We've promised a moving Carnotaurus to three small outdoor dinosaur parks, and they want it in front of visitors this season. After that I expect about 30 a year. It should be a 6 m animal, roughly 2.1 m tall, standing on two legs. It needs to nod, look around, roar with sound, blink, paw, breathe and sweep its tail when somebody walks up. I want big movement: the snout travelling at least 0.5 m up and down and 0.7 m sideways, the tail end at least 1.2 m. It runs all day, in rain.

The parks pour a 2.6 x 1.2 m concrete pad and use M16 ground anchors. Whatever touches the ground has to stay on that pad; the body may overhang. It has to pass a 2.4 m high gate and weigh under 500 kg for their forklift. No mains in the figure: a separate cabinet gives it 24 V, 1.5 kW at most. People will climb the fence, so plan for 300 N down on the snout, 200 N sideways on the tail or a forelimb, and a child hanging on the tail (400 N). It must also stand through a 30 m/s gust. The teeth may not close on a hand with more than 100 N, and you must be able to open the mouth by hand with the power off. The attendant needs a stop, and nothing may sag when it's pressed.

Aim for a build cost of about €15,000 each. We have an ordinary show-figure workshop: welding, machining, woodwork, moulding, painting and sewing. Around us are suppliers for cutting, bending, castings, plastics, printing, springs, laminates and electronics. The parks have a handyman, not a robot technician, so keep it repairable with parts he can order.

## Design

**What the brief means in loads**

With 30 kg each for neck and head and 8 kg for the jaw, I estimate 530 N m of weight at the neck's pivot, and allow 650 in case the foam turns out denser. A 300 N visitor on the snout, 1.9 m out, adds 570 N m. A child on the tail end puts 400 N about 1.9 m behind the tail's root. Thirty a year pays for moulds, but not for special drives.

**Standing on a small pad**

1. *Anchored base.* The centre of gravity lies about 0.54 m behind the front rail, so 370 kg x 9.81 x 0.54 m / 2.27 m = 860 N on the snout tips a loose figure. I estimate that a 19 m/s gust does so too. A base filling the whole 1.2 m would only raise that to about 22 m/s. So the base stays at 2200 x 860 mm, of 120 x 40 x 2.5 box tube in S355, with four lugs for M16 anchors. I allow 9 kN of pull on one anchor.

2. *Legs.* Each is three mitred lengths of 76 x 4 tube in S355. Weight and a snout visitor give about 3.7 kN m at the hip. On one thigh alone that would be 3.7 kN m / 15.5 cm³ = 240 MPa. A brace from the right knee to the trunk makes a triangle and relieves it. Plates in the hip mitres keep the tubes round.

3. *Trunk.* Two side trusses of 50 x 50 x 2 tube stand 300 mm apart and 450 mm high between centres. They leave room for drives inside the ribs. Mild steel is enough here, with 3.7 kN m / 0.45 m / 2 / 384 mm² = 11 MPa in a chord; S355 is kept mainly for the base, legs and tail end, which saves money.

**Movement all day without reversing a motor**

4. *Cranks.* A linear actuator on the neck's 300 mm lever would need 814 N m / 0.3 m = 2.7 kN and reverse 20 times a minute. Servo axes would add encoders and tuning that a handyman can't service. Instead each motor turns one way, and a crank and rod rock the axis. One home switch per crank parks it. The price is a fixed stroke and speed.

5. *Neck springs.* Two springs pull 1270 N together, 320 mm above the pivot, and take 406 N m. The crank then needs (650 - 406 + 570) x 52.5/300 = 142 N m. Without springs it would need 213 N m, and the gearbox bears 160. Springs of 1070 N would leave it 154, and a clutch that slips 4% early would then drop the snout with a visitor on it. With the neck lowered the springs take about 500 N m, still less than the 530 that I estimate; for a lighter head their eye bolts are let off.

6. *Torques at the cranks, in N m.* The needs below the neck's are allowances, to be measured on the first frame.

| Axis | Needs | Motor gives | Gearbox bears |
|---|---|---|---|
| Neck, ±10° | 142 | 159 | 160 |
| Head, ±20° | 100 x 69/200 = 35 | 72 | 80 |
| Jaw, 25° | 33 x 33/150 = 7 | 19 | 45 |
| Forelimbs, ±15° | 25 x 26/100 = 7 | 14 | 45 |
| Breathing, 25 mm | 2 x 150 N x 12.5 mm = 4 | 19 | 45 |
| Tail, ±15° | 120 x 65/250 = 31 | 79 | 80 |
| Eyelids, 70° | 1 x 12/20 = 0.6 | 0.8 | spur gearmotor |

Worm gearboxes should hold the pose without power, so there are no brakes. The neck's rod carries 2.7 kN, which is light work for two 35 mm pillow blocks, rated about 15 kN static each. Head and tail turn on upright shafts in flange units.

7. *Tail.* A second motor in the tail would add weight and cable at its far end. A crossed rod from the pelvis bends the last segment as far again instead. Its end is a 14 mm spring-steel rod: 400 N x 0.525 m / 269 mm³ = 780 MPa, which mild steel would not survive; the spring steel's grade, still open, must yield well above it.

**Hands in the mouth, visitors on the snout**

8. *Jaw.* A plain rod would bite with all the motor's torque. A gas traction spring of 260 N serves as the rod. The jaw's weight pulls only 33 N m / 0.15 m = 220 N on it, so it stays home; a hand between the teeth draws it out. At the hindmost teeth, 0.37 m from the pivot, it gives (260 x 0.15 - 33)/0.37 = 16 N, rising to about 37 N at full stroke. Its 70 mm stroke covers the whole swing, so the mouth opens by hand wherever the crank stopped. The teeth are rubber.

9. *Slip clutches* sit in the neck, head, jaw and tail gearboxes. The tail's yields at 80 x 250/65 = 308 N m, or about 100 N at the tail end. A harder push turns the crank to its dead centre, where the rod carries the load. Rubber stops catch neck, head, jaw and tail if a rod fails.

**A hide that bends and sheds rain**

10. *Foam halves.* Carving every body by hand suits one figure, not thirty. A hard laminate shell couldn't breathe and would need open laps at the joints. So each length is two halves of skinned foam, mostly 22 to 36 mm thick, glued to a cage of bent rod.

11. *Joints.* Thin folded gaiters are glued to the hide on both sides, so nothing slides and no lap opens. The forearm sleeves have no folds, and one side stretches by up to about a third. Water that gets in leaves by a belly hose and a 16 mm weep hole.

**Making**

- Frames: sawn tube and laser-cut plate, welded and painted as units.
- Cage: 8 mm hoops (6 mm in the legs) and 6 mm lengthwise wires, bent.
- Pivot shafts of neck, head, jaw and tail: C45, turned at both ends and preheated for welding.
- Cranks and levers: laser-cut. Neck, head and tail cranks get long S355 hubs, reamed and broached after welding.
- Rods: thick tube, tapped for bought rod ends.
- Hides, toes, claws, horns and spikes: moulded foam. Each mould parts where the shape releases.
- Eyes: printed resin. Eyelids: printed PA12, with threaded inserts.
- Speaker and control boxes: 2 mm sheet hoods, folded twice, with plate ends; the control box has a clear front.
- Bought: gearmotors, 12 bearing units, rod ends, gas spring, switches, motor-starter box, loudspeaker and motion sensor.

**Cables**

Power and signals run from the control box up the left leg to a sealed starter box in the trunk. Leads branch from there, with slack arches at the neck and head pivots. Each motor has a fuse and a current limit. The stop on the base shares its loop with a second button on the cabinet.

**Assembly and service**

1. Weld the base and bolt the foot plates to it. Stand the trunk on them and weld it there, so the base is the legs' jig.
2. Hang the forelimb shaft, the breathing paddles and the neck; fit their motors, cranks and rods.
3. Hook in the neck springs with the neck raised, then draw them up by their eye bolts. Hang the head, jaw and tail with their drives, and fit the eyes.
4. Wire it and run it bare.
5. Glue on the body's hides and gaiters, pin on the forelimbs, then add the legs' hides, mouth, teeth, horns and spikes.
6. Anchor it on site as soon as it is set down; a gust can tip it switched off too.

For service, slit and reseal the seam round the belly flaps or the right cheek flap. The head's motor lies in the neck, which has no flap; it comes out where the neck's gaiter is, so that has to be cut loose underneath.

**Check against the brief**

- Length and height: met, about 6.1 m and 2.17 m over the spikes. With the head fully up the horns reach about 2.29 m, only 0.11 m under the 2.4 m gate, so the neck has to be run down before a forklift carries it through. That leaves 0.23 m for lifting, but the base still lacks fork pockets; add them.
- Pad: met, 2.29 x 0.93 m with the boxes and tow eye.
- Mass: met on estimate, 370 kg. Dense foam could bring it to about 420 kg; weigh the first one.
- Travel: met. Snout about 0.64 m vertically and 0.87 m sideways, tail end about 1.6 m.
- Power: met. Only 24 V reaches the figure. All motors at their limits take 58.5 A x 24 V = 1404 W, and the board's 3 A fuse allows 72 W more.
- Bite: to be tested. I work out 37 N at the teeth, but a jaw lighter than 8 kg bites harder. Behind them, at the cheek webs, a gas spring of 350 N could reach about 150 N; the webs only keep hands out. So it has 260 N: (260 x 1.2 x 0.15 - 33)/0.2 = 69 N there, or 89 N once the sun has warmed its gas from 20 to 45 °C. At freezing point it still pulls 242 N against the jaw's 220 N, but weigh the jaw before ordering it. Reversing the moving jaw adds about 30 N, so in frost it may touch its rubber stop, 2° past wide open; if so, gear the jaw 80:1 instead of 60:1, which cuts the 30 N to 17.
- Opening by hand: met. The crank's 2 x 33 mm stays within the 70 mm stroke, and even at 45 °C 48 N at the hindmost teeth is enough.
- Visitor loads: to be tested by proof loading. Just above mid stroke the springs pull less, and the neck's need peaks at about 145 N m. That leaves its motor only 14 N m in hand, and a clutch that slips a tenth early, at 144 N m, would drop the snout with a visitor on it. So fit a size 75 gearbox, with its clutch set to 180 N m. At dead centre a clutch protects nothing. A site plan, not drawn yet, must keep fence and walls 0.5 m clear of the ends of the head's and tail's sweep, so that nobody is pinned there. The tail end swings 0.8 m aside, so they stand at least 1.4 m from the centre line on either side; that costs the parks room, so ask them before the plan is drawn.
- 30 m/s gust: to be tested by an anchor pull test, once legs and base are worked out for it. Unanchored, it fails.
- Stop without sagging, all-day running and rain: to be tested. A worm that creeps needs a motor brake; the fatigue of the neck springs' hooks has to be worked out before release.
- Repair by a handyman: partly met. Bearings, rod ends, switches and screws are catalogue parts; hides, gaiters, neck springs and control board have to come from us, so we keep a set of each in stock for the parks to order.
- Show on approach: drives, sensor and loudspeaker are drawn; software and roar have still to be made.
- Three this season, then 30 a year: not shown; draw up a schedule from the suppliers' lead times.
- €15,000: not costed; get quotes first. Laser-cut plate, one-way motors without encoders, catalogue bearings and limited S355 serve it.

design.py (build123d, millimetres) builds the pieces and their assembly, and ends with product, the parts list, where each made piece names the folder of its shop programs. Its other words: bodies: what moves as one, the first standing still; joins: how the copies of a body hold; joints: a tree, each at 0 in the pose drawn; stops: copies that meet at the end of a range; loops: pins that close a linkage; springs: their two ends; cables: drawn only; order: each copy with the way it comes from, and how far; show: about six seconds of the product at work; slings: cloth or cord fast to two bodies; yearly: how many are made in a year; spec: the ratings, loads, sizes and flows of such a product; drives: what moves each axis; tools: tool points with their payload. Part 1 of 6:

FILE: design.py
"""Animatronic Carnotaurus: a welded steel skeleton with seven crank drives under a sculpted foam hide."""

import functools
import math
import random
from bisect import bisect
from collections import namedtuple
from itertools import accumulate

from build123d import *


# ---------------------------------------------------------------- stock and standard units
RAIL, BOX50, BOX40, BOX25, POST = ("box", 40, 120, 2.5), ("box", 50, 50, 2), ("box", 40, 40, 2.5), ("box", 25, 25, 2), ("tube", 76, 4)
SHEET, THIN, MID, THICK, HEAVY, PAD = 2, 6, 8, 12, 20, 10  # plate thicknesses; PAD is the rubber on a stop
ROD, WIRE, BONE = 8, 6, ("tube", 22, 2.5)  # hoops and stays; lengthwise wires; in the forelimbs and horns
Pillow = namedtuple("Pillow", "shaft height length bolts width foot bolt boss ring long inset")
Flange = namedtuple("Flange", "shaft side bolts foot centre boss ring long inset")
UCP204, UCP207 = Pillow(20, 33.3, 127, 95, 38, 14, 10, 32, 29, 31, 12.7), Pillow(35, 47.6, 167, 127, 48, 18, 14, 46, 47, 42.9, 17.5)
UCF204, UCF206 = Flange(20, 86, 64, 11, 15, 31, 29, 31, 12.7), Flange(30, 108, 83, 13, 18, 40, 40, 38.1, 15.9)
Worm = namedtuple("Worm", "centres half width circle spigot screw shaft key key_top flange torque")  # NMRV worm gearboxes with the N m that they bear; keys to DIN 6885
WORM40, WORM50, WORM63 = Worm(40, 50, 71, 75, 60, 6, 18, 6, 11.5, 70, 45), Worm(50, 60, 85, 85, 70, 8, 25, 8, 15.5, 80, 80), Worm(63, 72, 103, 95, 80, 8, 25, 8, 15.5, 95, 160)
Eye = namedtuple("Eye", "bore outer width ball ball_d reach nut spacer washer tube")  # rod ends to ISO 12240-4 K, with their nuts, spacers, washers and tubes
EYE12, EYE16 = Eye(12, 32, 12, 16, 22.2, 54, 6, 8, 2.5, ("tube", 20, 5)), Eye(16, 42, 15, 21, 28.6, 66, 8, 10, 3, ("tube", 28, 7))
EYE_SCREWED, CRANK_LIFT = 22, 10  # how far a rod end goes into its tube; the gap under a crank
HUB_D, HUB_SEAT, HUB_SUNK = 45, 4, 2  # a heavy crank's hub, how far it stands off its gearbox, and how far it ends under the crank's face
END_WASHERS = {18: (28, 4, 6), 25: (36, 5, 8)}  # on the end of each size of gearbox shaft: diameter, thickness, screw
GAS_SPRING, GAS_ROD, GAS_END, GAS_STROKE, GAS_PULL = 28, 10, (18, 28), 70, 260  # diameters of cylinder and rod; a tapped end; the pull in N, which rises by a fifth over the stroke
END_FLOAT, SIDE_PLAY = 1.5, 0.8  # what a welded fork may stray from a shaft's shoulders, and a lug from its paddle

# ---------------------------------------------------------------- frames and axes
# The frame settles half a degree under its weight, and is welded that much nose-up; it is drawn as it then stands
# The tail is +x and the figure's left side is -y. Head and jaw sizes count x from the head's turning axis.
BASE_L, BASE_W, BASE_H, CROSS_X, BRACE_Y, BRACE_TURN = 2200, 860, RAIL[2], -70, -225, 30.5
LEG_Y, SOLE_Z = (BASE_W - RAIL[1]) / 2, BASE_H + HEAVY
FOOT, FOOT_BOLTS = (250, 200, THICK), (140, 120)
SOLE_GUSSET, SOLE_GUSSET_OFF = (45, 20, BASE_H - 2), 13  # its width at the top and at the toe, and its height; how far it stands ahead of the bolts
POST_X, BAY, TRUSS_Y, TRUSS_LOW, TRUSS_HIGH, REAR_X = -1425, 540, 150, 1200, 1650, 700  # tube centres of the torso's truss
HIP_X, HIP_Z = POST_X + 3 * BAY, 1400
LEG_NODES = {"Left": ((235, 960), (890, 530), (955, SOLE_Z + FOOT[2])), "Right": ((-350, 930), (-325, 500), (-430, SOLE_Z + FOOT[2]))}  # knee, ankle, foot
KNEE_BRACE = ((LEG_Y - POST[1] / 2 - THICK, 950), (TRUSS_Y + 25, 1220))  # y and z of its ends, from the right knee to the truss
BRACE_X, MITRE_PLATE = POST_X + 2 * BAY, (124, 92)
NECK_X, NECK_Z, NECK_SWING = POST_X - 25 - HEAVY - UCP207.height, 1400, 10
NECK_Y, NECK_LOW, NECK_HIGH, SPRING_UP, SPRING_Y = 100, 1350, 1604, 320, 38  # the neck's chords and springs
SPRING_TIE_X, SPRING_LINK, EYE_BOLT, EYE_BOLT_OUT = -640, (30, 10), (12, 240, 25, 14), 45  # a link's length and hole; DIN 444: thread, length, head, its width
HEAD_X, HEAD_YAW, HEAD_SWING = -2150, 16, 20
JAW_X, JAW_Z, JAW_SHUT, JAW_WIDE, JAW_STOP, JAW_HEEL = -290, 1290, 15, 10, 12, 130  # pulled past wide, its heel meets a stop
UPRIGHT_X, SKULL_Y, SKULL_LOW, SKULL_HIGH, SNOUT_X, BROW_X = JAW_X + UCP204.height + THICK + 12.5, 70, 1470, 1680, -1120, -1000  # the skull's frame
JAW_RAIL = ((-470, 1150), (-1040, 990))
EYE_X, EYE_Y, EYE_Z, EYE_R, EYE_BACK, EYE_FACE, LID_SWING = -520, 176, 1730, 48, 20, 210, 70  # an eyeball, cut flat EYE_BACK behind its centre; the y of the foam round it
EYE_BAR_Y, LID_LUG_X, LID_LEVER, LID_THROW = EYE_Y - EYE_BACK - THIN, 65.5, 20, 12  # the lids' drive
ARM_X, ARM_Z, ARM_Y, ARM_SWING = POST_X + 25 + THICK + UCP204.height, 1330, 380, 15
CHEST_X, CHEST_Z, PADDLE_HINGE, ECCENTRIC, CHEST_ROD = POST_X + 1.5 * BAY, 1425, (200, 1760), 12.5, 350  # breathing
TAIL_X, TIP_X, TAIL_SWING = 800, 1620, 15
TIP_LOW, TIP_HIGH, TIP_EAR, LINK_Z, TIP_RISE, TIP_SPINE, TIP_HALF = 1420, 1570, 80, 1485, 27, 520, 20  # the tip's fork, crossed rod and spine
UNIT_X, UNIT_Z, SPEAKER_Y, CONTROL_Y = BASE_L / 2 - RAIL[1], BASE_H + THIN, 340, 160
SPEAKER_BOX, CONTROL_BOX, BOARD, BOARD_HOLES = (100, 134, 140), (89, 104, 116), (92, 102), (82, 92)  # boxes: deep, wide, high

# ---------------------------------------------------------------- the hide
# Each row is a rung across the body, from one seam to the other.
# The foam of skull, jaw, torso and tip is feathered down to the hem of each gaiter, which leaves the folds room and keeps a hard edge off the glue.
# Trunk rows: top x, top z, bottom x, bottom z, half width, wall. Over each joint a gaiter runs from the last rung of one length to the first of the next.
NECK = [(-2075, 1900, -2075, 1046, 258, 32), (-1930, 1850, -1990, 1044, 274, 32), (-1760, 1818, -1905, 1052, 288, 32), (-1600, 1814, -1830, 1058, 300, 32)]
TORSO = [(-1380, 1846, -1650, 1020, 326, 11), (-1200, 1894, -1400, 946, 354, 32), (-950, 1948, -1060, 900, 400, 32), (-650, 2000, -680, 888, 440, 32),
         (-330, 2032, -300, 860, 428, 32), (0, 2048, 90, 828, 374, 32), (370, 2034, 420, 885, 348, 32), (680, 1976, 680, 985, 322, 11)]
TAIL = [(930, 1874, 930, 1066, 274, 28), (1240, 1752, 1240, 1162, 218, 28), (1400, 1716, 1400, 1212, 190, 28), (1530, 1704, 1530, 1258, 166, 26)]
TIP = [(1710, 1716, 1730, 1340, 136, 11), (1810, 1752, 1860, 1396, 122, 22), (1960, 1826, 2040, 1500, 104, 26), (2150, 1872, 2190, 1620, 84, 26),
       (2350, 1842, 2290, 1655, 68, 24), (2500, 1720, 2410, 1610, 54, 20), (2630, 1540, 2560, 1470, 42, 16), (2750, 1375, 2700, 1335, 28, 11)]
# Gaiters and the webs of the mouth are thin skinned foam, moulded in folds: laid flat they are longer by SLACK than the widest gap that they span.
# A forelimb's gaiter has no folds: it is drawn in under the shoulder; at the ends of its swing one side pulls straight and stretches by up to 35%.
GAITER_HEM, ARM_HEM, ARM_WALL, SLACK = 7, 6, 3.6, 1.03  # the hem is the glued end
# Each gaiter's wall and its folds, which shut at the narrowest gap.
GAITERS = {"Head": (3.5, 3), "Neck": (3.5, 3), "Tail": (3.2, 2), "Tip": (3.2, 2)}
NECK_FOLDS, FOLD_SLOPE, FOLD_WIDTH, FOLD_DEPTH = 10, 24, 26, 6  # the slope of the folds in the neck's hide; the least that a gaiter's fold measures
COLUMNS = {"Crest": 10, "Nape": 16, "Throat": 9, "Torso": 27, "Tail": 17, "Tip": 11, "Arm": 11}  # points round half a section; those of the crest are among the nape's
FOREARM = ((0, 0), (0.12, 0.08), (0.24, 0.22), (0.36, 0.44), (0.48, 0.67), (0.62, 0.83), (0.8, 0.94), (1, 1))  # shares of the way down to the wrist, and of the way in to it
TRUNK_FULL, TRUNK_WAIST, TAIL_END = 2.3, 0.54, 50  # 2 is an ellipse; where on a rung the body is widest
# Skull rows: top x, top z, lip x, lip z, half width at the lip, half width, wall.
SKULL = [(-1140, 1700, -1150, 1346, 106, 122, 32), (-1020, 1772, -1030, 1338, 132, 150, 34), (-880, 1834, -880, 1342, 156, 178, 36), (-740, 1872, -740, 1366, 180, 204, 36), (-610, 1904, -610, 1400, 204, 228, 36),
         (-470, 1936, -470, 1384, 228, 254, 36), (-360, 1948, -360, 1404, 244, 270, 36), (-250, 1950, -250, 1442, 254, 280, 36), (-160, 1946, -160, 1424, 260, 280, 26), (-100, 1930, -100, 1400, 242, 250, 11)]
SNOUT, SKULL_WAIST, SKULL_FULL = 124, 0.8, 2.55
# Jaw rows: lip x, lip z, half width at the lip, bottom x, bottom z, half width, wall.
JAW = [(-1110, 1038, 72, -1060, 915, 84, 26), (-1000, 1066, 98, -950, 925, 112, 28), (-880, 1108, 118, -830, 968, 136, 28), (-740, 1180, 142, -700, 996, 164, 28), (-610, 1272, 168, -570, 1004, 196, 28),
       (-490, 1312, 196, -440, 1008, 222, 28), (-370, 1340, 220, -320, 1016, 244, 28), (-260, 1396, 236, -250, 1022, 256, 28), (-175, 1388, 244, -205, 1023, 258, 15), (-100, 1360, 238, -165, 1026, 246, 11)]
CHIN, JAW_WAIST, JAW_FULL = 84, 0.3, 2.5
# Limb rows, from the top down: front x, front z, back x, back z, y of the seam, swell outward, swell inward, wall.
LEFT_LEG = [(30, 1790, 560, 1810, 200, 100, 0, 24), (-90, 1580, 620, 1620, 200, 165, 0, 24), (-130, 1330, 600, 1380, 250, 196, 70, 24), (-110, 1080, 560, 1160, 330, 215, 100, 24),
            (10, 880, 560, 1000, 385, 180, 135, 24), (260, 680, 640, 850, 410, 140, 135, 24), (560, 540, 830, 730, 410, 116, 116, 24), (740, 470, 1020, 620, 410, 106, 106, 24),
            (800, 390, 1010, 450, 410, 94, 94, 24), (800, 270, 1100, 290, 410, 124, 124, 24), (770, 190, 1160, 190, 410, 150, 150, 22), (790, 132, 1120, 132, 410, 132, 132, 22)]
RIGHT_LEG = [(-30, 1790, 490, 1810, 200, 100, 0, 24), (-220, 1610, 520, 1590, 200, 165, 0, 24), (-420, 1370, 380, 1310, 250, 196, 70, 24), (-590, 1130, 130, 1060, 330, 215, 100, 24),
             (-610, 900, -130, 880, 385, 170, 135, 24), (-550, 740, -150, 740, 410, 130, 130, 24), (-490, 620, -170, 620, 410, 110, 110, 24), (-460, 500, -200, 500, 410, 98, 98, 24),
             (-470, 390, -230, 400, 410, 102, 102, 24), (-540, 270, -240, 290, 410, 124, 124, 24), (-630, 190, -220, 190, 410, 146, 146, 22), (-650, 132, -250, 132, 410, 132, 132, 22)]
LEG_NETS = {1: (47, 15), -1: (31, 11)}  # rows and columns of the outer and the inner half
LEG_LININGS = {1: (42, 9), -1: (26, 11)}
THIGH_TOP, LOOM_ENTRY = 150, (1020, 196)  # the two leads from the controller go into the left heel
SHOULDER = [(-1420, 1570, -1100, 1590, 200, 70, 0, 24), (-1500, 1430, -1100, 1430, 200, 96, 0, 24), (-1545, 1250, -1145, 1240, 200, 108, 0, 24), (-1518, 1145, -1200, 1130, 200, 100, 0, 20)]
HAND = [(-1390, 0, 965, -1275, 0, 975, 45), (-1372, 0, 900, -1275, 0, 905, 40), (-1378, 0, 865, -1262, 0, 870, 46)]  # rungs from the wrist down; a gaiter runs from the shoulder to the wrist
SHOULDER_TOP, HAND_END, HAND_Y = 100, 34, 326
GUM, KEEL, GRAIN = 13, 2, 3  # KEEL: the draft at a seam; GRAIN: how far skin without scales lies under its rungs
SCALE, SCALE_SLOPE = 44, 23  # the scales of the head: their pitch, and the slope of their sides
BELLY_HATCH = (-1150, 330, 170)  # double flaps for service: from x, to x, half width
CHEEK_HATCH = ((-665, 1490), (-310, 1490), (-310, 1840), (-610, 1840), (-665, 1785))  # on the right, over the drives of jaw and lids
BRACE_HOLE = (1025, 72, 124)  # under the right thigh: its z, width and height
DRAIN, DRAIN_X, DRAIN_Z = (28, 20, 188), -384, 705  # a hose that hangs from the belly
WEEP, WEEP_X = 16, 75  # an open hole in the flaps' seam, where the belly is lowest inside
SINK = 8  # how far a glued rim or root is pressed into the foam under it

# Hollows and bulges of the head: x, z, half length, half height, tilt, fullness.
FOSSA, TEMPLE, NOSTRIL, ORBIT = (-888, 1555, 204, 144, 22, 2.2), (-280, 1636, 62, 132, -6, 4), (-1160, 1600, 44, 14, 39, 2), (-522, 1680, 124, 124, 0, 2.3)
JAW_MUSCLE = (-278, 1195, 222, 138, 46, 2.4)
# Their sections: the share of the way from the middle to the edge, and the height there.
FOSSA_SECTION = ((0, -3), (0.55, -7), (0.84, -15), (0.98, -28), (1.07, 3), (1.5, 0))
TEMPLE_SECTION = ((0, -10), (0.55, -15), (0.9, -28), (1.1, 2), (1.6, 0))
NOSTRIL_SECTION = ((0, -22), (0.68, -22), (1.05, 7), (4, 0))
ORBIT_SECTION = ((0, 0), (0.1, 8), (0.48, 0), (0.57, 8), (1, -2), (1.14, 15), (1.32, 10), (1.6, 0))
MUSCLE_SECTION = ((0, 44), (0.45, 40), (0.87, 22), (1, -12), (1.11, 0))
BROW, SKULL_EDGE = 1.3, (-166, -148, -124)  # by how much more the socket's rim stands out over the eye; the x of the step from the skull down to the nape
SKULL_HOLLOWS = ((FOSSA, FOSSA_SECTION), (TEMPLE, TEMPLE_SECTION), (NOSTRIL, NOSTRIL_SECTION))
CREASE_SECTION = ((0, 1), (0.42, 0.3), (1, 0))  # shares of a crease's width and of its depth
# Ridges (+) and creases (-): height, width, line.
SKULL_RIDGES = [(26, 85, ((-1060, 1665), (-920, 1750), (-815, 1785), (-700, 1805), (-595, 1840), (-500, 1860), (-415, 1860))), (16, 50, ((-405, 1850), (-375, 1800), (-365, 1730), (-385, 1625), (-415, 1550))),
                (16, 75, ((-620, 1480), (-475, 1465), (-295, 1480), (-170, 1480))), (18, 50, ((-170, 1500), (-175, 1640), (-180, 1785), (-290, 1815)))]
JAW_RIDGES = [(-13, 27, line) for line in (((-250, 1325), (-345, 1210), (-385, 1120), (-395, 1020)), ((-230, 1335), (-290, 1220), (-305, 1135), (-315, 1020)),
                                           ((-190, 1350), (-230, 1230), (-240, 1155), (-255, 1040)), ((-145, 1360), (-165, 1255), (-185, 1165), (-210, 1060)))]
NECK_LEDGES = (((-2250, 1605), (-1500, 1372)), ((-2075, 1330), (-1780, 1230)))  # each from its front end to where it runs out
LEDGE_HEIGHTS = {8: (0, 8), 9: (0, 14), 10: (0, -4), 11: (0, -2), 14: (1, 4), 15: (1, 7), 16: (1, -7)}  # by column: which ledge, and its height there
RIB_LINES = [((-1125, 1450), (-1105, 1255), (-1005, 1155), (-830, 1070)), ((-1050, 1590), (-970, 1410), (-920, 1310), (-895, 1140)), ((-955, 1620), (-850, 1420), (-805, 1305), (-755, 1110)),
             ((-860, 1670), (-740, 1475), (-680, 1345), (-635, 1100)), ((-745, 1675), (-610, 1450), (-535, 1320), (-510, 1090)), ((-555, 1695), (-430, 1465), (-385, 1330), (-390, 1100)),
             ((-400, 1680), (-300, 1460), (-270, 1335), (-300, 1120))]
TORSO_RIDGES = [*((-22, 50, line) for line in RIB_LINES), (-22, 56, ((-1160, 1190), (-1100, 1085), (-985, 1030), (-780, 1010), (-560, 1020), (-365, 1035), (-210, 1090), (-110, 1235), (-90, 1400))),
                (-18, 34, ((-700, 985), (-425, 965), (-265, 985), (-20, 1050)))]
LEG_RIDGES = {("Left", 1): [(-19, 70, ((200, 1850), (60, 1570), (70, 1285), (155, 1080), (260, 800))), (20, 130, ((-10, 1450), (-30, 1250), (20, 1040))), (18, 170, ((300, 1600), (270, 1300), (340, 1050))),
                            (12, 90, ((-30, 1070), (30, 950))), (-12, 50, ((480, 820), (760, 640), (920, 480)))],
              ("Left", -1): [(-12, 50, ((480, 820), (760, 640), (920, 480)))],
              ("Right", 1): [(-19, 70, ((160, 1850), (-40, 1570), (-160, 1300), (-290, 1080), (-340, 800))), (20, 130, ((-220, 1450), (-360, 1250), (-470, 1040))), (18, 170, ((230, 1600), (70, 1320), (-110, 1080))),
                             (12, 90, ((-510, 1060), (-520, 920))), (-12, 50, ((-235, 860), (-270, 620), (-295, 380)))],
              ("Right", -1): [(-12, 50, ((-235, 860), (-270, 620), (-295, 380)))]}
SHOULDER_RIDGES = [(-14, 50, ((-1260, 1660), (-1345, 1410), (-1385, 1160)))]
TAIL_RIDGES = [(-14, 36, ((700, 1305), (1115, 1360), (1385, 1380), (1700, 1415)))]

# Tongue and toe rows: x, z, half thickness, half width.
TONGUE = [(-1030, 1162, 6, 18), (-985, 1168, 19, 46), (-880, 1194, 35, 64), (-740, 1250, 54, 80), (-600, 1308, 54, 96), (-536, 1325, 42, 104)]
TOES = {"long": [(-112, 450, 8, 18), (-150, 360, 24, 36), (-222, 290, 38, 46), (-315, 232, 50, 54), (-430, 196, 58, 60), (-520, 184, 60, 62)],
        "hanging": [(-106, 420, 8, 18), (-146, 335, 24, 36), (-216, 250, 38, 46), (-320, 174, 48, 52), (-445, 122, 52, 54), (-572, 100, 50, 52)],
        "short": [(-102, 445, 8, 18), (-104, 370, 24, 36), (-124, 300, 38, 46), (-190, 232, 52, 56), (-270, 192, 60, 62)],
        "inner": [(-84, 420, 8, 18), (-84, 340, 22, 32), (-112, 255, 34, 42), (-190, 176, 46, 50), (-310, 134, 52, 54)],
        "steep": [(-72, 445, 8, 18), (-92, 370, 24, 36), (-122, 300, 38, 46), (-168, 226, 50, 54), (-222, 150, 56, 58)],
        "dew": [(0, 0, 18, 22), (-22, -60, 28, 30), (-44, -130, 30, 30), (-54, -185, 27, 27)],
        "finger": [(-4, -14, 15, 14), (-13, -34, 18, 16), (-17, -56, 15, 14)]}
# Pointed pieces: length, root length, root width, how far the tip curves aside.
HORN, HORN_ROOT, HORN_LEAN, HORN_ROD_IN = (225, 222, 150, 62), (-535, 128, 1878), 11, 110
HORN_HOLE = (BONE[1] + 0.2, HORN_ROD_IN + 4)
HORN_FLUTES, SPIKE_FLUTES = (18, (0, 0.012, 0.07, 0.012)), (9, (0, 0.012))  # how many, and the depths across one as shares of the radius
SPIKES = {"Large spike": (126, 62, 46, 12), "Medium spike": (86, 52, 40, 13), "Small spike": (60, 38, 30, 8)}
CLAWS = {"Toe claw": (130, 104, 96, 66), "Dew claw": (90, 40, 34, 26), "Finger claw": (42, 26, 24, 14)}
TEETH, TOOTH_TIP = {"Long tooth": (78, 23), "Medium tooth": (60, 21), "Short tooth": (44, 18)}, 3  # length, and diameter at the root
EYE_OPENING, EYE_RIM, THROAT_X = (42, 28), 10, -480
UPPER_TEETH, LOWER_TEETH = "MLMLLMLMLLMLLSMLSMLSS", "MMSMSMMSLMSSLSMMSMSS"  # each side, from the front: long, medium, short
# Spikes: the hide that they stand on, their share of the way down from the spine, their size and their x.
SPIKE_PLACES = [("Skull", 0, "Medium", (-290, -205, -130)), ("Skull", 0.3, "Medium", (-250,)), ("Skull", 0.41, "Medium", (-155,)), ("Skull", 0.56, "Small", (-125,)),
                ("Head gaiter", 0, "Large", (-2140,)), ("Neck", 0, "Large", (-1990, -1868, -1705)), ("Neck", 0.22, "Medium", (-2045, -1935, -1716)), ("Neck", 0.345, "Medium", (-2045, -1925, -1705)),
                ("Neck gaiter", 0, "Large", (-1531,)), ("Neck gaiter", 0.15, "Medium", (-1497,)),
                ("Torso", 0, "Large", (-1348, -1240, -1090, -960, -830, -700, -570, -450, -325, -200, -70, 60)), ("Torso", 0, "Medium", (200, 350, 510, 650)),
                ("Torso", 0.16, "Medium", (-1245, -1060, -885, -700, -495, -325, -110, 100, 330, 560)), ("Torso", 0.27, "Medium", (-1290, -1095, -890, -670)), ("Torso", 0.23, "Medium", (-400,)), ("Torso", 0.35, "Medium", (-1432,)),
                ("Tail gaiter", 0, "Medium", (805,)), ("Tail", 0, "Medium", (960, 1090, 1220, 1360, 1500)), ("Tail", 0.22, "Small", (960, 1150, 1340, 1505)), ("Tip gaiter", 0, "Medium", (1620,)),
                ("Tip", 0, "Medium", (1740, 1840, 1945, 2050)), ("Tip", 0, "Small", (2160, 2270, 2380, 2480, 2565)), ("Tip", 0.25, "Small", (1790, 1900, 2020, 2160))]
# Toes: side, x, y, turn; and how far each claw is turned up from the line of its toe.
TOE_SPREAD = {"long": [(1, -345, LEG_Y, 0), (1, -332, LEG_Y - 22, 17)], "hanging": [(1, -325, LEG_Y + 52, -14)],
              "short": [(-1, 895, -LEG_Y, 0)], "inner": [(-1, 896, 30 - LEG_Y, -28)], "steep": [(-1, 896, -28 - LEG_Y, 44)]}
FINGERS = ((-1360, 842, -4), (-1330, 837, 12), (-1300, 838, 29), (-1275, 848, 50))  # x and z of each knuckle, and how far back its finger points
CLAW_LIFT = {"long": 10, "hanging": 0, "short": 30, "inner": 14, "steep": 22, "dew": 0, "finger": 0}
CHEEK_WEB, THROAT_WEB, WEB_WALL, WEB_HEM = -610, -490, 4, 14  # the x at which each begins; the hems are glued flat on the gums


# ================================================================ sculpting
# A rung is (ax, ay, az, bx, by, bz, wide): the section leaves seam point a, swells to y = wide and ends at seam point b.
def glide(rows, count):
    """Rows at even steps, on curves that pass through the given ones and never overshoot them."""
    middle = lambda r: ((r[0] + r[3]) / 2, r[6], (r[2] + r[5]) / 2) if len(r) == 7 else r
    steps = [0.7 * math.dist(middle(a), middle(b)) + 0.2 * math.dist(a, b) for a, b in zip(rows, rows[1:])]
    rates = [[(v - u) / h for u, v in zip(a, b)] for a, b, h in zip(rows, rows[1:], steps)]
    slopes = [rates[0], *([2 * p * q / (p + q) if p * q > 0 else 0 for p, q in zip(a, b)] for a, b in zip(rates, rates[1:])), rates[-1]]
    run, out = [0, *accumulate(steps)], []
    for i in range(count):
        k = min(bisect(run, s := run[-1] * i / (count - 1)), len(steps)) - 1
        t, h = (s - run[k]) / steps[k], steps[k]
        out.append([(1 + 2 * t) * (1 - t) ** 2 * a + t * (1 - t) ** 2 * h * p + t * t * (3 - 2 * t) * b + t * t * (t - 1) * h * q for a, b, p, q in zip(rows[k], rows[k + 1], slopes[k], slopes[k + 1])])
    return out


def mix(a, b, t):
    return [u + (v - u) * t for u, v in zip(a, b)]


def fade(value, none, full):
    t = min(max((value - none) / (full - none), 0), 1)
    return t * t * (3 - 2 * t)


def dome(rung, inward, depth, anchor=0.5, keep=0.25):
    """Rungs that close an end over depth, tip first. The rung shrinks toward its anchor, to keep of its length."""
    ax, ay, az, bx, by, bz, wide = rung
    nx, nz = (bz - az) / math.hypot(bx - ax, bz - az), (ax - bx) / math.hypot(bx - ax, bz - az)
    way = -math.copysign(1, nx * (inward[0] + inward[3] - ax - bx) + nz * (inward[2] + inward[5] - az - bz))
    (cx, cz), floor, out = mix((ax, az), (bx, bz), anchor), min(ay, by), []
    for f in (0, 0.3, 0.58, 0.82):
        shift, size = way * depth * math.sqrt(1 - f * f), keep + (1 - keep) * f ** 1.5
        (px, pz), (qx, qz) = (mix((cx, cz), end, size) for end in ((ax, az), (bx, bz)))
        out.append((px + nx * shift, floor + (ay - floor) * f, pz + nz * shift, qx + nx * shift, floor + (by - floor) * f, qz + nz * shift, floor + (wide - floor) * f))
    return out


def inset(rung, wall, lip=None):
    """The rung inside a wall; at a lip ("a" or "b") the wall ends open."""
    ax, ay, az, bx, by, bz, wide = rung
    t = wall / math.hypot(bx - ax, bz - az)
    a, b = mix(rung[:3], (bx, ay, bz), t), mix(rung[3:6], (ax, by, az), t)
    a, b = (ax + 3 * (ax - bx) / (az - bz), ay - 0.7 * wall, az + 3) if lip == "a" else a, (bx, by - 0.7 * wall, bz - 3) if lip == "b" else b
    return (*a, *b, wide - math.copysign(wall, wide - min(ay, by)))


@functools.cache
def unit_section(waist, full):
    """Shares of the way from a to b, and of the swell."""
    turns = [math.pi * k / 120 for k in range(121)]
    return [(waist + (-waist if k < 60 else 1 - waist) * abs(math.cos(turn)) ** (2 / full), math.sin(turn) ** (2 / full) if 0 < k < 120 else 0) for k, turn in enumerate(turns)]


def section_points(rung, shares, waist, full):
    """Points at shares of the way along a rung's section."""
    ax, ay, az, bx, by, bz, wide = rung
    fine = [(ax + (bx - ax) * s, wide * across + (ay if s < waist else by) * (1 - across), az + (bz - az) * s) for s, across in unit_section(waist, full)]
    run = [0, *accumulate(map(math.dist, fine, fine[1:]))]
    spots = [(min(bisect(run, s := run[-1] * share), 120) - 1, s) for share in shares]
    return [mix(fine[k], fine[k + 1], (s - run[k]) / (run[k + 1] - run[k])) for k, s in spots]


def evenly(first, last, count):
    return [first + (last - first) * k / (count - 1) for k in range(count)]


def net(rungs, size, waist=0.5, full=2.2):
    return [section_points(rung, evenly(0, 1, size[1]), waist, full) for rung in glide(rungs, size[0])]


def at_share(line, share):
    """The point at a share of the way through a line of points."""
    k = min(int(place := share * (len(line) - 1)), len(line) - 2)
    return mix(line[k], line[k + 1], place - k)


def length_of(line):
    return sum(map(math.dist, line, line[1:]))


def stitch(a, b, apart=math.dist):
    """The triangles between two lines."""
    triangles, i, j = [], 0, 0
    while i < len(a) - 1 or j < len(b) - 1:
        on_a = j == len(b) - 1 or i < len(a) - 1 and apart(a[i + 1], b[j]) < apart(a[i], b[j + 1])
        triangles.append((a[i], b[j], a[i + 1] if on_a else b[j + 1]))
        i, j = i + on_a, j + (not on_a)
    return triangles


Skin = namedtuple("Skin", "triangles borders")  # one side of a wall; its borders are its first and last row and its first and last column


def skin_of(points, like=None):
    """Each mesh of a net is parted along its shorter diagonal, unless that lies in the seam, or as it is in the net that it is like."""
    meshes, guides = ([mesh for row, after in zip(rows, rows[1:]) for mesh in zip(row, row[1:], after[1:], after)] for rows in (points, like or points))
    diagonal = lambda p, q: (abs(p[1]) + abs(q[1]) < 1e-6, math.dist(p, q))
    triangles = [half for (a, b, c, d), (p, q, r, s) in zip(meshes, guides) for half in (((a, b, c), (a, c, d)) if diagonal(p, r) < diagonal(q, s) else ((a, b, d), (b, c, d)))]
    return Skin(triangles, [points[0], points[-1], [row[0] for row in points], [row[-1] for row in points]])


def thin_wall(face, back):
    return skin_of(face), skin_of(back, face)


class Carving:
    """Triangles laid over a smooth net, to be scaled, creased and raised. A corner is its share of the way along the net,
    its share of the way across, and 1 in the crack between scales. rows: the shares across, for each row of corners."""

    def __init__(self, points, rows):
        self.points, self.corners, self.places, self.lines, self.third = points, [], [], [], {}
        rows = [[self.corner((u, v, 0)) for v in row] for u, row in zip(evenly(0, 1, len(rows)), rows)]
        for row, after in zip(rows, rows[1:]):
            self.lay(*stitch(row, after, lambda a, b: (not self.inland(a) and not self.inland(b), self.apart(a, b))))

    def at(self, u, v):
        i = min(int(place := u * (len(self.points) - 1)), len(self.points) - 2)
        return mix(at_share(self.points[i], v), at_share(self.points[i + 1], v), place - i)

    def normal(self, u, v):
        along, across = (Vector(self.at(min(u + du, 1), min(v + dv, 1))) - Vector(self.at(max(u - du, 0), max(v - dv, 0))) for du, dv in ((0.01, 0), (0, 0.02)))
        return along.cross(across).normalized()

    def apart(self, a, b):
        return math.dist(self.places[a], self.places[b])

    def inland(self, a):
        return all(0 < share < 1 for share in self.corners[a][:2])

    def corner(self, shares):
        self.corners.append(shares)
        self.places.append(self.at(*shares[:2]))
        self.lines.append(set())
        return len(self.corners) - 1

    def move(self, a, shares):
        self.corners[a], self.places[a] = shares, self.at(*shares[:2])

    def lay(self, *triangles):
        for a, b, c in triangles:
            self.third |= {(a, b): c, (b, c): a, (c, a): b}

    def triangles(self):
        return [(a, b, c) for (a, b), c in self.third.items() if a < min(b, c)]

    def inner_edges(self):
        return [(a, b) for a, b in self.third if a < b and (b, a) in self.third]

    def area(self, *triangle):
        (p, q, _), (r, s, _), (u, v, _) = (self.corners[k] for k in triangle)
        return (r - p) * (v - q) - (s - q) * (u - p)

    def flip(self, a, b):
        c, d = self.third[a, b], self.third[b, a]
        if min(self.area(a, d, c), self.area(b, c, d)) > 1e-6:
            del self.third[a, b], self.third[b, a]
            self.lay((a, d, c), (b, c, d))

    def scale(self):
        """Each corner strays a little and becomes the top of a scale, with cracks all round it."""
        dice, edges = random.Random(1), self.inner_edges()
        for a, b in self.third:
            if self.inland(a):
                self.move(a, mix(self.corners[a], self.corners[b], dice.uniform(0, 0.2)))
        for a, b, c in self.triangles():
            middle = self.corner((*mix(self.corners[a], mix(self.corners[b], self.corners[c], 1 / 2), 2 / 3)[:2], 1))
            self.lay((a, b, middle), (b, c, middle), (c, a, middle))
        for edge in edges:
            self.flip(*edge)

    def crossing(self, line, a, b):
        """The share of the way from corner a to corner b at which a line runs between them."""
        p, q, share = self.places[a][::2], self.places[b][::2], 0.5
        for halving in range(2, 9):
            share += (1 if line(*p) * line(*mix(p, q, share)) > 0 else -1) / 2 ** halving
        return share

    def crease(self, *lines):
        """Leads edges along each line, a function (x, z) that changes sign there: near corners move onto it, and other edges are parted."""
        for line in lines:
            sides = [line(x, z) for x, _, z in self.places]
            crossings = sorted((self.crossing(line, a, b), a, b) for a, b in self.third if sides[a] * sides[b] < 0 and (self.inland(a) or self.inland(b)))
            for t, a, b in crossings:
                free = self.inland(a) and not self.lines[a]
                if sides[a] * sides[b] < 0 and (t < 0.33 if free else t * self.apart(a, b) < 1.2):
                    self.move(a, mix(self.corners[a], self.corners[b], t * free))
                    self.lines[a].add(line)
                    sides[a] = 0
            for t, a, b in crossings:
                if sides[a] * sides[b] < 0 and a < b:
                    c, d, middle = self.third.pop((a, b)), self.third.pop((b, a)), self.corner(mix(self.corners[a], self.corners[b], t))
                    self.lines[middle] = self.lines[a] & self.lines[b] | {line}
                    self.lay((a, middle, c), (middle, b, c), (b, middle, d), (middle, a, d))
            self.relax()

    def relax(self):
        """Turns the long edges of slivers beside the creases."""
        for _ in range(2):
            for a, b in self.inner_edges():
                across = self.third[a, b], self.third[b, a]
                if any(self.lines[k] for k in (a, b, *across)) and not self.lines[a] & self.lines[b]:
                    if sum((self.apart(a, c) ** 2 + self.apart(b, c) ** 2 - self.apart(a, b) ** 2) / self.apart(a, c) / self.apart(b, c) for c in across) < -0.1:
                        self.flip(a, b)

    def raised(self, ridges=(), shape=None, scales=None, side=1):
        """The skin with its ridges and creases, and with what shape(point, facing) does to it; scales(x, z) is 1 where its scales are cut in full.
        All of it runs out toward the borders, and where the mould could not leave it."""
        shares = sorted({way * share for share, _ in CREASE_SECTION for way in (-1, 1)}, key=lambda share: (abs(share), share))
        self.crease(*(lambda x, z, line=line, off=share * width: beside(x, z, line)[0] - off for share in shares for height, width, line in ridges if height < 0))
        way, points = math.copysign(1, side * self.normal(0.5, 0.5).Y), []
        for k, ((u, v, crack), (x, y, z)) in enumerate(zip(self.corners, self.places)):
            out = self.normal(u, v) * way
            facing = fade(abs(out.Y), 0.1, 0.5) * self.inland(k)
            cut = crack * facing * scales(x, z) * SCALE / 2 * math.tan(math.radians(SCALE_SLOPE)) if scales else GRAIN * self.inland(k) * fade(y, 20, 60)
            point = Vector(x, y + side * facing * relief(x, z, ridges), z)
            keel = (point - Vector(self.at(u, 1 - v))).normalized() * KEEL if abs(y) < 1e-6 and v in (0, 1) else Vector()
            points.append(tuple((shape(point, facing) if shape else point) - out * cut + (keel.X, 0, keel.Z)))
        borders = [[p for _, p in sorted((c[1 - axis], p) for c, p in zip(self.corners, points) if c[axis] == end)] for axis in (0, 1) for end in (0, 1)]
        return Skin([[points[k] for k in triangle] for triangle in self.triangles()], borders)


def smooth_carving(points):
    """On every other row and column of a net."""
    return Carving(points, [evenly(0, 1, len(row) // 2 + 1) for row in points[::2]])


def scaly_carving(points, lip):
    """Its scales lie in staggered courses, counted from the lip: the first column (0) or the last (1)."""
    count, rows = round(length_of([row[len(row) // 2] for row in points]) / SCALE / math.sin(math.pi / 3)) + 1, []
    for i, u in enumerate(evenly(0, 1, count)):
        steps = length_of(points[round(u * (len(points) - 1))]) / SCALE
        courses = [(k - i % 2 / 2) / steps for k in range(1, math.ceil(steps - 0.6 + i % 2 / 2))]
        rows.append(sorted(abs(lip - share) for share in (0, *courses, 1)))
    carving = Carving(points, rows)
    carving.scale()
    return carving


@functools.cache
def stroke(line):
    return glide(line, 14)


@functools.cache
def beside(x, z, line):
    """How far a point lies to the left of a line (nan beyond its ends), how far from it, and how far along it from 0 to 1."""
    points = stroke(line)
    k = min(range(13), key=lambda k: (2 * x - points[k][0] - points[k + 1][0]) ** 2 + (2 * z - points[k][1] - points[k + 1][1]) ** 2)
    (px, pz), (qx, qz) = points[k], points[k + 1]
    length = math.hypot(qx - px, qz - pz)
    t = ((x - px) * (qx - px) + (z - pz) * (qz - pz)) / length ** 2
    left = ((z - pz) * (qx - px) - (x - px) * (qz - pz)) / length if 0 < k + t < 13 else math.nan
    t = min(max(t, 0), 1)
    return left, math.dist((x, z), mix(points[k], points[k + 1], t)), (k + t) / 13


def relief(x, z, ridges):
    """Ridges are rounded; creases have rounded shoulders and a sharp bottom, and run out toward their ends."""
    total = 0
    for height, width, line in ridges:
        _, off, along = beside(x, z, line)
        total += height * (fade(off, width, 0) if height > 0 else height_in(CREASE_SECTION, off / width) * fade(min(along, 1 - along), 0, 0.25))
    return total


def oval(x, z, shape):
    """0 in the middle of an oval (x, z, half length, half height, tilt, fullness), 1 on its edge."""
    cx, cz, a, b, tilt, full = shape
    c, s = math.cos(math.radians(tilt)), math.sin(math.radians(tilt))
    return (abs(((x - cx) * c + (z - cz) * s) / a) ** full + abs(((z - cz) * c - (x - cx) * s) / b) ** full) ** (1 / full)


def rings_of(shape, section, level=oval):
    return [lambda x, z, share=share: level(x, z, shape) - share for share, _ in section[-2:0:-1]]


def height_in(section, level):
    k = min(max(bisect(section, level, key=lambda point: point[0]), 1), len(section) - 1)
    (a, low), (b, high) = section[k - 1:k + 1]
    return low + (high - low) * min(max((level - a) / (b - a), 0), 1)


def trunk_rungs(rows):
    return [(ax, 0, az, bx, 0, bz, wide) for ax, az, bx, bz, wide, _ in rows]


@functools.cache
def torso_rungs():
    return glide(trunk_rungs(TORSO), 200)


def flank(x, z):
    """The torso's half width at a point of its side."""
    rungs = torso_rungs()
    ahead = lambda r: (r[0] + (r[3] - r[0]) * (z - r[2]) / (r[5] - r[2])) - x
    k = min(max(bisect(rungs, 0, key=ahead), 1), len(rungs) - 1)
    _, _, top, _, _, bottom, wide = mix(rungs[k - 1], rungs[k], min(max(ahead(rungs[k - 1]) / (ahead(rungs[k - 1]) - ahead(rungs[k])), 0), 1))
    s = (top - z) / (top - bottom)
    off = (TRUNK_WAIST - s) / TRUNK_WAIST if s < TRUNK_WAIST else (s - TRUNK_WAIST) / (1 - TRUNK_WAIST)
    return wide * max(1 - off ** TRUNK_FULL, 0) ** (1 / TRUNK_FULL)


def trunk_skins(rows, size, ridges=(), tip=0, lining=(18, 15)):
    """Outside and inside of the right half of a length of trunk; tip closes its far end."""
    outer = trunk_rungs(rows)
    inner = [inset(rung, row[-1]) for rung, row in zip(outer, rows)]
    if tip:
        outer, inner = (r + dome(r[-1], r[-2], depth)[::-1] for r, depth in ((outer, tip), (inner, tip / 3)))
    return smooth_carving(net(outer, [2 * count - 1 for count in size], TRUNK_WAIST, TRUNK_FULL)).raised(ridges), skin_of(net(inner, lining, TRUNK_WAIST, TRUNK_FULL))


def skull_rungs(wall=0):
    rungs = [(ax, 0, az, bx, lip, bz, wide) for ax, az, bx, bz, lip, wide, _ in SKULL]
    rungs = [inset(rung, row[-1], "b") for rung, row in zip(rungs, SKULL)] if wall else rungs
    return dome(rungs[0], rungs[1], SNOUT - wall * SKULL[0][-1], 1, 0.45) + rungs


def jaw_rungs(wall=0):
    rungs = [(ax, lip, az, bx, 0, bz, wide) for ax, az, lip, bx, bz, wide, _ in JAW]
    rungs = [inset(rung, row[-1], "a") for rung, row in zip(rungs, JAW)] if wall else rungs
    return dome(rungs[0], rungs[1], CHIN - wall * JAW[0][-1], 0, 0.3) + rungs


def cut_off(points, gaps):
    """A net whose columns begin where their gaps last rise through 0; those on the seams begin with their neighbours, and so end blunt."""
    columns, last, blunt = [], len(points) - 1, len(points[0]) // 10
    for column, gap in zip(zip(*points), zip(*([row[min(max(j, blunt), len(row) - 1 - blunt)] for j in range(len(row))] for row in gaps))):
        k = max(k for k in range(last) if gap[k] < 0)
        first = k + gap[k] / (gap[k] - gap[k + 1])
        places = [first + (last - first) * i / last for i in range(last + 1)]
        columns.append([mix(column[m := min(int(place), last - 1)], column[m + 1], place - m) for place in places])
    return [list(row) for row in zip(*columns)]


def limb_net(rows, size, side, top, wall=0):
    """The outside, or with wall 1 the inside, of a limb's outer (side 1) or inner (-1) half. Its seam lies on the torso wherever that stands further out,
    and the inner half ends against it."""
    rungs = [(ax, 0, az, bx, 0, bz, out if side > 0 else -swell) for ax, az, bx, bz, _, out, swell, _ in rows]
    rungs = [inset(rung, min(row[-1], 0.6 * abs(rung[6]))) for rung, row in zip(rungs, rows)] if wall else rungs
    heights, seams = zip(*sorted(glide([((r[1] + r[3]) / 2, r[4]) for r in rows], 100)))
    points = net(rungs[2:] if side < 0 else dome(rungs[0], rungs[1], top - wall * rows[0][-1]) + rungs, size, 0.5, 2.1 if side > 0 else 1.75)
    gaps = [[] for _ in points]
    for point, gap in ((p, gap) for row, gap in zip(points, gaps) for p in row):
        k = min(max(bisect(heights, point[2]), 1), 99)
        seam = seams[k - 1] + (seams[k] - seams[k - 1]) * min(max((point[2] - heights[k - 1]) / (heights[k] - heights[k - 1]), 0), 1)
        body = flank(point[0], point[2]) - SINK
        lying = fade(body - seam, -60, 120) * fade(point[2] - rows[-1][1], 0, 200)  # on the torso the swell runs out gently toward its rim
        point[1] = point[1] * (1 - 0.7 * lying * (1 - fade(point[1] + wall * rows[0][-1], 0, 0.8 * rows[1][5]))) + max(seam, body) + max(60 - abs(seam - body), 0) ** 2 / 400
        gap.append(point[1] - body - SINK / 2)
    return points if side > 0 else cut_off(points, gaps)  # the wall of an inner half ends lying on the belly


def orbit_level(x, z, shape=ORBIT):
    """0 where the lids leave the eyeball, 1 at the foot of the socket's rim."""
    out, level = math.hypot(x - EYE_X, z - EYE_Z) - EYE_R - 2, oval(x, z, shape)
    return level if level > 1 else out / (abs(out) + (1 - level) * shape[3])


def skull_shape(point, facing):
    """The hollows, the ringed socket under its brow, the lids, and a flat seat for the horn."""
    x, y, z = point
    level = orbit_level(x, z)
    y = EYE_FACE + (y - EYE_FACE) * (fade(level, 0, 1.4) if y > EYE_FACE else fade(level, 1.2, 1.5 + 0.35 * fade(z, EYE_Z, EYE_Z + 70))) + height_in(ORBIT_SECTION, level) * (1 + BROW * (level > 1) * fade(z, EYE_Z, EYE_Z + 70))
    y += facing * sum(height_in(section, oval(x, z, shape)) for shape, section in SKULL_HOLLOWS)
    over_ball = (EYE_R + EYE_RIM + 2) ** 2 - (x - EYE_X) ** 2 - (z - EYE_Z) ** 2
    y = max(y, EYE_Y + math.sqrt(over_ball)) if over_ball > 0 else y
    seat = math.hypot((x - HORN_ROOT[0]) / HORN[1], (y - HORN_ROOT[1]) / HORN[2]) * 2
    top = HORN_ROOT[2] + SINK - (y - HORN_ROOT[1]) * math.tan(math.radians(HORN_LEAN))
    return Vector(x, y, z + (top - z) * fade(seat, 1.5, 0.95) * fade(z, top - 95, top - 45) * fade(level, 1.2, 1.45))


def skull_scales(x, z):
    """They are faint on the snout, in the oval hollow and at the nape, and leave the other hollows and the horn's seat smooth."""
    fossa, faint = oval(x, z, FOSSA), 0.42
    bold = fade(x, NOSTRIL[0] - 10, NOSTRIL[0] + 20) * fade(x, TEMPLE[0] + 120, TEMPLE[0] + 90)
    seat = fade(abs(x - HORN_ROOT[0]), HORN[1] * 0.6, HORN[1] / 2) * fade(z, HORN_ROOT[2] - 30, HORN_ROOT[2] - 15)
    clear = fade(oval(x, z, TEMPLE), 1.08, 1.15) * fade(oval(x, z, NOSTRIL), 3, 4.5) * fade(orbit_level(x, z), 1.12, 1.3) * (1 - seat)
    return (faint * fade(fossa, 0.98, 0.84) + max(faint, bold) * fade(fossa, 1.05, 1.1)) * clear


@functools.cache
def skull_skins():
    carving = scaly_carving(net(skull_rungs(), (100, 61), SKULL_WAIST, SKULL_FULL), 1)
    through_nostril = lambda way, off: lambda x, z: (x - NOSTRIL[0]) * way.X + (z - NOSTRIL[1]) * way.Y - off if oval(x, z, NOSTRIL) < 3 else math.nan
    carving.crease(*(through_nostril(polar(1, NOSTRIL[4] + turn), share * NOSTRIL[2]) for turn, share in ((90, 0), (0, 0), (0, -0.45), (0, 0.45))))
    carving.crease(*rings_of(ORBIT, ((-1, 0), (-0.2, 0), *ORBIT_SECTION[:-1]), orbit_level), *(ring for hollow in SKULL_HOLLOWS for ring in rings_of(*hollow)))
    carving.crease(*(lambda x, z, edge=edge: x - edge for edge in SKULL_EDGE))
    return carving.raised(SKULL_RIDGES, skull_shape, skull_scales), skin_of(net(skull_rungs(1), (36, 10), SKULL_WAIST, SKULL_FULL))


def jaw_shape(point, facing):
    """The cheek bulges, and falls away to the hem of the throat and to the lip."""
    x, y, z = point
    ax, az, _, bx, bz = JAW[-1][:5]
    inland = math.sin(math.pi / 2 * min(max(ax + (bx - ax) * (z - az) / (bz - az) - x, 0) / 90, 1)) * fade(lip_at(False, x)[1] - z, 0, 80)
    return Vector(x, y + facing * inland * height_in(MUSCLE_SECTION, oval(x, z, JAW_MUSCLE)), z)


@functools.cache
def jaw_skins():
    carving = scaly_carving(net(jaw_rungs(), (100, 41), JAW_WAIST, JAW_FULL), 0)
    carving.crease(*rings_of(JAW_MUSCLE, (*MUSCLE_SECTION[1:], (2, 0))))
    scales = lambda x, z: fade(oval(x, z, JAW_MUSCLE), 1.05, 1.15) * fade(x, JAW_MUSCLE[0], JAW_MUSCLE[0] - 40)
    return carving.raised(JAW_RIDGES, jaw_shape, scales), skin_of(net(jaw_rungs(1), (36, 8), JAW_WAIST, JAW_FULL))


def neck_shares(rung, waist=TRUNK_WAIST, full=TRUNK_FULL):
    """Where the columns of the neck cross a rung: two run along its upper ledge, and three along the lower. A rung of the skull ends above the lower."""
    points, step = section_points(rung, evenly(0, 1, 201), waist, full), 0.016
    upper, lower = (next((k / 200 for k, (x, _, z) in enumerate(points) if z < az + (bz - az) * (x - ax) / (bx - ax)), 1 + step) for (ax, az), (bx, bz) in NECK_LEDGES)
    nape = evenly(0, upper, COLUMNS["Crest"]) + evenly(upper + step, lower - step, COLUMNS["Nape"] - COLUMNS["Crest"])
    return nape if lower > 1 else [*nape, lower, *evenly(lower + step, 1, COLUMNS["Throat"])]


def ledge_height(column, x):
    ledge, height = LEDGE_HEIGHTS.get(column, (0, 0))
    return height * fade(NECK_LEDGES[ledge][1][0] - x, 0, 110)


@functools.cache
def neck_skins():
    rings, columns = [hide_end(rung, neck_shares(rung)) for rung in glide(trunk_rungs(NECK), 2 * NECK_FOLDS + 1)], []
    for j, pairs in enumerate(zip(*rings)):
        outside, inside = zip(*pairs)
        half, on_seam = 0.26 / NECK_FOLDS, j in (0, len(rings[0]) - 1)
        deep = half * length_of(outside) * math.tan(math.radians(FOLD_SLOPE))
        middles = [(i + 0.8 + 0.17 * math.sin(j / 1.9 + 2.3 * i) * fade(abs((inside[0] - outside[0]).Y), 0.15, 0.55)) / (NECK_FOLDS + 0.6) for i in range(NECK_FOLDS)]
        line = [(0, 0), *(p for middle in middles for p in ((middle - half, 0), (middle, deep), (middle + half, 0))), (1, 0)]
        columns.append([mix(p := at_share(outside, share), at_share(inside, share), depth - ledge_height(j, p[0]) - KEEL * on_seam) for share, depth in line])
    inner = net([inset(rung, row[-1]) for rung, row in zip(trunk_rungs(NECK), NECK)], (6, 15), TRUNK_WAIST, TRUNK_FULL)
    return skin_of([list(row) for row in zip(*columns)]), skin_of(inner)


@functools.cache
def torso_skins():
    return trunk_skins(TORSO, (37, COLUMNS["Torso"]), TORSO_RIDGES)


def tail_skins():
    return trunk_skins(TAIL, (10, COLUMNS["Tail"]), TAIL_RIDGES, lining=(6, 15))


def tip_skins():
    return trunk_skins(TIP, (31, COLUMNS["Tip"]), tip=TAIL_END, lining=(18, 9))


@functools.cache
def leg_lining(leg, half):
    return limb_net(RIGHT_LEG if leg == "Right" else LEFT_LEG, LEG_LININGS[half], half, THIGH_TOP, 1)


@functools.cache
def leg_skins(leg, half):
    """The outer (1) or the inner (-1) half of a leg, on the right."""
    outer = limb_net(RIGHT_LEG if leg == "Right" else LEFT_LEG, [2 * count - 1 for count in LEG_NETS[half]], half, THIGH_TOP)
    return smooth_carving(outer).raised(LEG_RIDGES[leg, half], side=half), skin_of(leg_lining(leg, half))


@functools.cache
def shoulder_skins():
    outer = limb_net(SHOULDER, (29, 4 * COLUMNS["Arm"] - 3), 1, SHOULDER_TOP)
    return smooth_carving(outer).raised(SHOULDER_RIDGES), skin_of(limb_net(SHOULDER, (11, 9), 1, SHOULDER_TOP, 1))


def hand_net():
    """Half of a hand, from the wrist down."""
    return net(HAND + dome(HAND[-1], HAND[-2], HAND_END, keep=0.6)[::-1], (11, COLUMNS["Arm"]), 0.5, 2.1)


def parallel(line, wall):
    """The line that runs at wall to the left of a line of points in a plane, with mitred corners."""
    lefts = [Vector(a[1] - b[1], b[0] - a[0]).normalized() for a, b in zip(line, line[1:])]
    return [tuple(Vector(p) + (m + n) * wall / (1 + m.dot(n)))[:2] for p, m, n in zip(line, lefts[:1] + lefts, lefts + lefts[-1:])]


def hide_end(rung, shares, waist=TRUNK_WAIST, full=TRUNK_FULL, lip=None):
    """Points along a rung of a hide, each with the point one further into its wall."""
    outer, inner = (map(Vector, section_points(r, shares, waist, full)) for r in (rung, inset(rung, GAITER_HEM, lip)))
    return [(p, p + (q - p).normalized()) for p, q in zip(outer, inner)]


def ring_end(outside, inside):
    """Points round a flat ring, back along its outside and forward along its inside, each with the point one further into its wall."""
    points = [Vector(p) for p in (*outside, *inside[-2:0:-1], outside[0])]
    across = Vector(outside[-1][0] - outside[0][0], 0, outside[-1][2] - outside[0][2]).normalized()
    flat = [(across.dot(p), p.Y) for p in (points[-2], *points, points[1])]
    return [(p, p + across * (u - s) + (0, v - y, 0)) for p, (s, y), (u, v) in zip(points, flat[1:], parallel(flat, -1)[1:])]

def swung(at, axis, *angles):
    """The places to which a joint turns what it carries."""
    return [Pos(at) * Rot(*(Vector(axis) * angle)) * Pos(-Vector(at)) for angle in angles]


def moved(place, point):
    return (place * Pos(point)).position


HEAD = Pos(HEAD_X, 0, 0) * Rot(0, 0, -HEAD_YAW)
JAW_POSES = swung((JAW_X, 0, JAW_Z), (0, 1, 0), -JAW_STOP, 0, JAW_SHUT)


@functools.cache
def gaiter_ends(name, side=1):
    """For each line along half a gaiter: its front end, its back end, and the narrowest and the widest gap between them."""
    if name == "Head":
        skull = hide_end(rung := skull_rungs()[-1], neck_shares(tuple(c + HEAD_X * (k in (0, 3)) for k, c in enumerate(rung)), SKULL_WAIST, SKULL_FULL), SKULL_WAIST, SKULL_FULL, "b")
        jaw = hide_end(jaw_rungs()[-1], evenly(0, 1, COLUMNS["Throat"]), JAW_WAIST, JAW_FULL, "a")
        upper, lower = skull[-1][0], jaw[0][0]
        skull[-1], jaw[0] = ((p, p - (0, 1, 0)) for p in (upper, lower))
        tuck = math.sqrt(max((SLACK * (moved(pose, lower) - upper).length) ** 2 for pose in JAW_POSES) - (lower - upper).length ** 2) / 2
        corner = [(upper + lower) / 2 - (0, tuck + k, -k / 4) for k in (0, 1)]  # a pleat runs back from the corner of the mouth; nape and throat are joined in it, on a slant that gives their moulds draft
        back = hide_end(rung := trunk_rungs(NECK)[0], neck_shares(rung))
        front, back = ([[Vector(p.X, side * p.Y, p.Z) for p in pair] for pair in end] for end in ([*skull, corner, *jaw], back))
        turns = [Pos(HEAD_X, 0, 0) * Rot(0, 0, turn) for turn in (-HEAD_SWING, 0, HEAD_SWING)]
        ways = [[moved(turn * pose, p) for turn in turns for pose in (JAW_POSES if j > len(skull) else JAW_POSES[1:2])] for j, (p, _) in enumerate(front)]
        front = [[moved(HEAD, p) for p in pair] for pair in front]
    else:
        ahead, behind, at, axis, swing = {"Neck": (NECK, TORSO, (NECK_X, 0, NECK_Z), (0, 1, 0), NECK_SWING), "Tail": (TORSO, TAIL, (TAIL_X, 0, 0), (0, 0, 1), TAIL_SWING),
                                          "Tip": (TAIL, TIP, (TIP_X, 0, 0), (0, 0, 1), TAIL_SWING + 1)}[name]
        front, back = (hide_end(rung, neck_shares(rung) if name == "Neck" else evenly(0, 1, COLUMNS[name])) for rung in (trunk_rungs(ahead)[-1], trunk_rungs(behind)[0]))
        poses = swung(at, axis, -swing, 0, swing)
        ways = [[moved(pose, p) for pose in poses] for p, _ in front]
    return [(a, b, min(gaps), max(gaps)) for a, b, way in zip(front, back, ways) for gaps in [[(p - b[0]).length for p in way]]]


@functools.cache
def gaiter_nets(name, side=1):
    """Outside and inside of half a gaiter. Along each line its folds are as deep as its widest gap needs; they run out round the root of a spike."""
    ends, (wall, folds), dice, columns = gaiter_ends(name, side), GAITERS[name], random.Random(name), []
    deep = [dice.uniform(0.9, 1.1) for _ in range(folds)]
    roots = [spike_place(part, x, share, 1).position for part, share, _, xs in SPIKE_PLACES if part == f"{name} gaiter" for x in xs]
    for j, (a, b, least, most) in enumerate(ends):
        gap, on_seam = (b[0] - a[0]).length, j in (0, len(ends) - 1)
        at = lambda run, depth: Vector(mix(mix(*a, depth), mix(*b, depth), run / gap))
        steep = (name == "Head" and abs(j - COLUMNS["Nape"]) < 2) or 0.45 * (name in ("Head", "Neck") and 0 <= COLUMNS["Crest"] - j < 2)  # the sides of the pleat and the ledge
        facing, half = fade(abs((b[1] - b[0]).Y), 0.15, 0.55), max((gap - least) / folds, FOLD_WIDTH) / 2
        land = (gap - 2 * half * folds) / (folds + 1)
        middles = [land + half + i * (land + 2 * half) + 0.25 * max(land - 4 * wall, 0) * facing * math.sin(j / 1.9 + 2.3 * i) for i in range(folds)]
        shares = [share * min([1, *(fade((at(middle, 0) - root).length, 26, 34) for root in roots)]) for middle, share in zip(middles, deep)]
        skew = (b[0] - a[0]).get_angle(at(gap / 2, 1) - at(gap / 2, 0))
        cos, sin = math.cos(math.radians(skew)), math.sin(math.radians(skew))
        folded = lambda depth: [(0, 0), *(p for middle, share in zip(middles, shares) for p in ((middle - half, 0), (middle, depth * share), (middle + half, 0))), (gap, 0)]
        true = lambda line: [(run + d * cos, d * sin) for run, d in line]
        outside = next(line for line in map(folded, range(FOLD_DEPTH, 99)) if length_of(true(line)) >= most * SLACK)
        inside = [(0, GAITER_HEM), *((u - v * cos / sin, v / sin + wall * steep) for u, v in parallel(true(outside), wall)[1:-1]), (gap, GAITER_HEM)]
        sunk = [-ledge_height(j, at(run, 0).X) * {"Head": fade(run, 0, gap / 2), "Neck": 1}.get(name, 0) for run, _ in outside]
        seated = [max(sunk[0], 0), *sunk[1:-1], max(sunk[-1], 0)]  # under a ledge the hem is thicker, and still lies on the hide
        columns.append([[list(at(run, d + more - keel)) for (run, d), more in zip(line, shifts)] for line, shifts, keel in ((outside, sunk, KEEL * on_seam), (inside, seated, 0))])
    return [[list(row) for row in zip(*surface)] for surface in zip(*columns)]


def gaiter_skins(name):
    return thin_wall(*gaiter_nets(name))


HALFWAY = Pos(HEAD_X, 0, 0) * Rot(0, 0, -HEAD_YAW / 2)  # the head's gaiters are drawn square to their middle fold


def head_gaiter_skins(part, side):
    """The nape is glued to the skull and the throat to the jaw; both to the neck and to each other."""
    columns, back = slice(COLUMNS["Nape"] + 1) if part == "Nape" else slice(COLUMNS["Nape"], None), HALFWAY.inverse()
    return thin_wall(*([[list(moved(back, p)) for p in row[columns]] for row in surface] for surface in gaiter_nets("Head", side)))
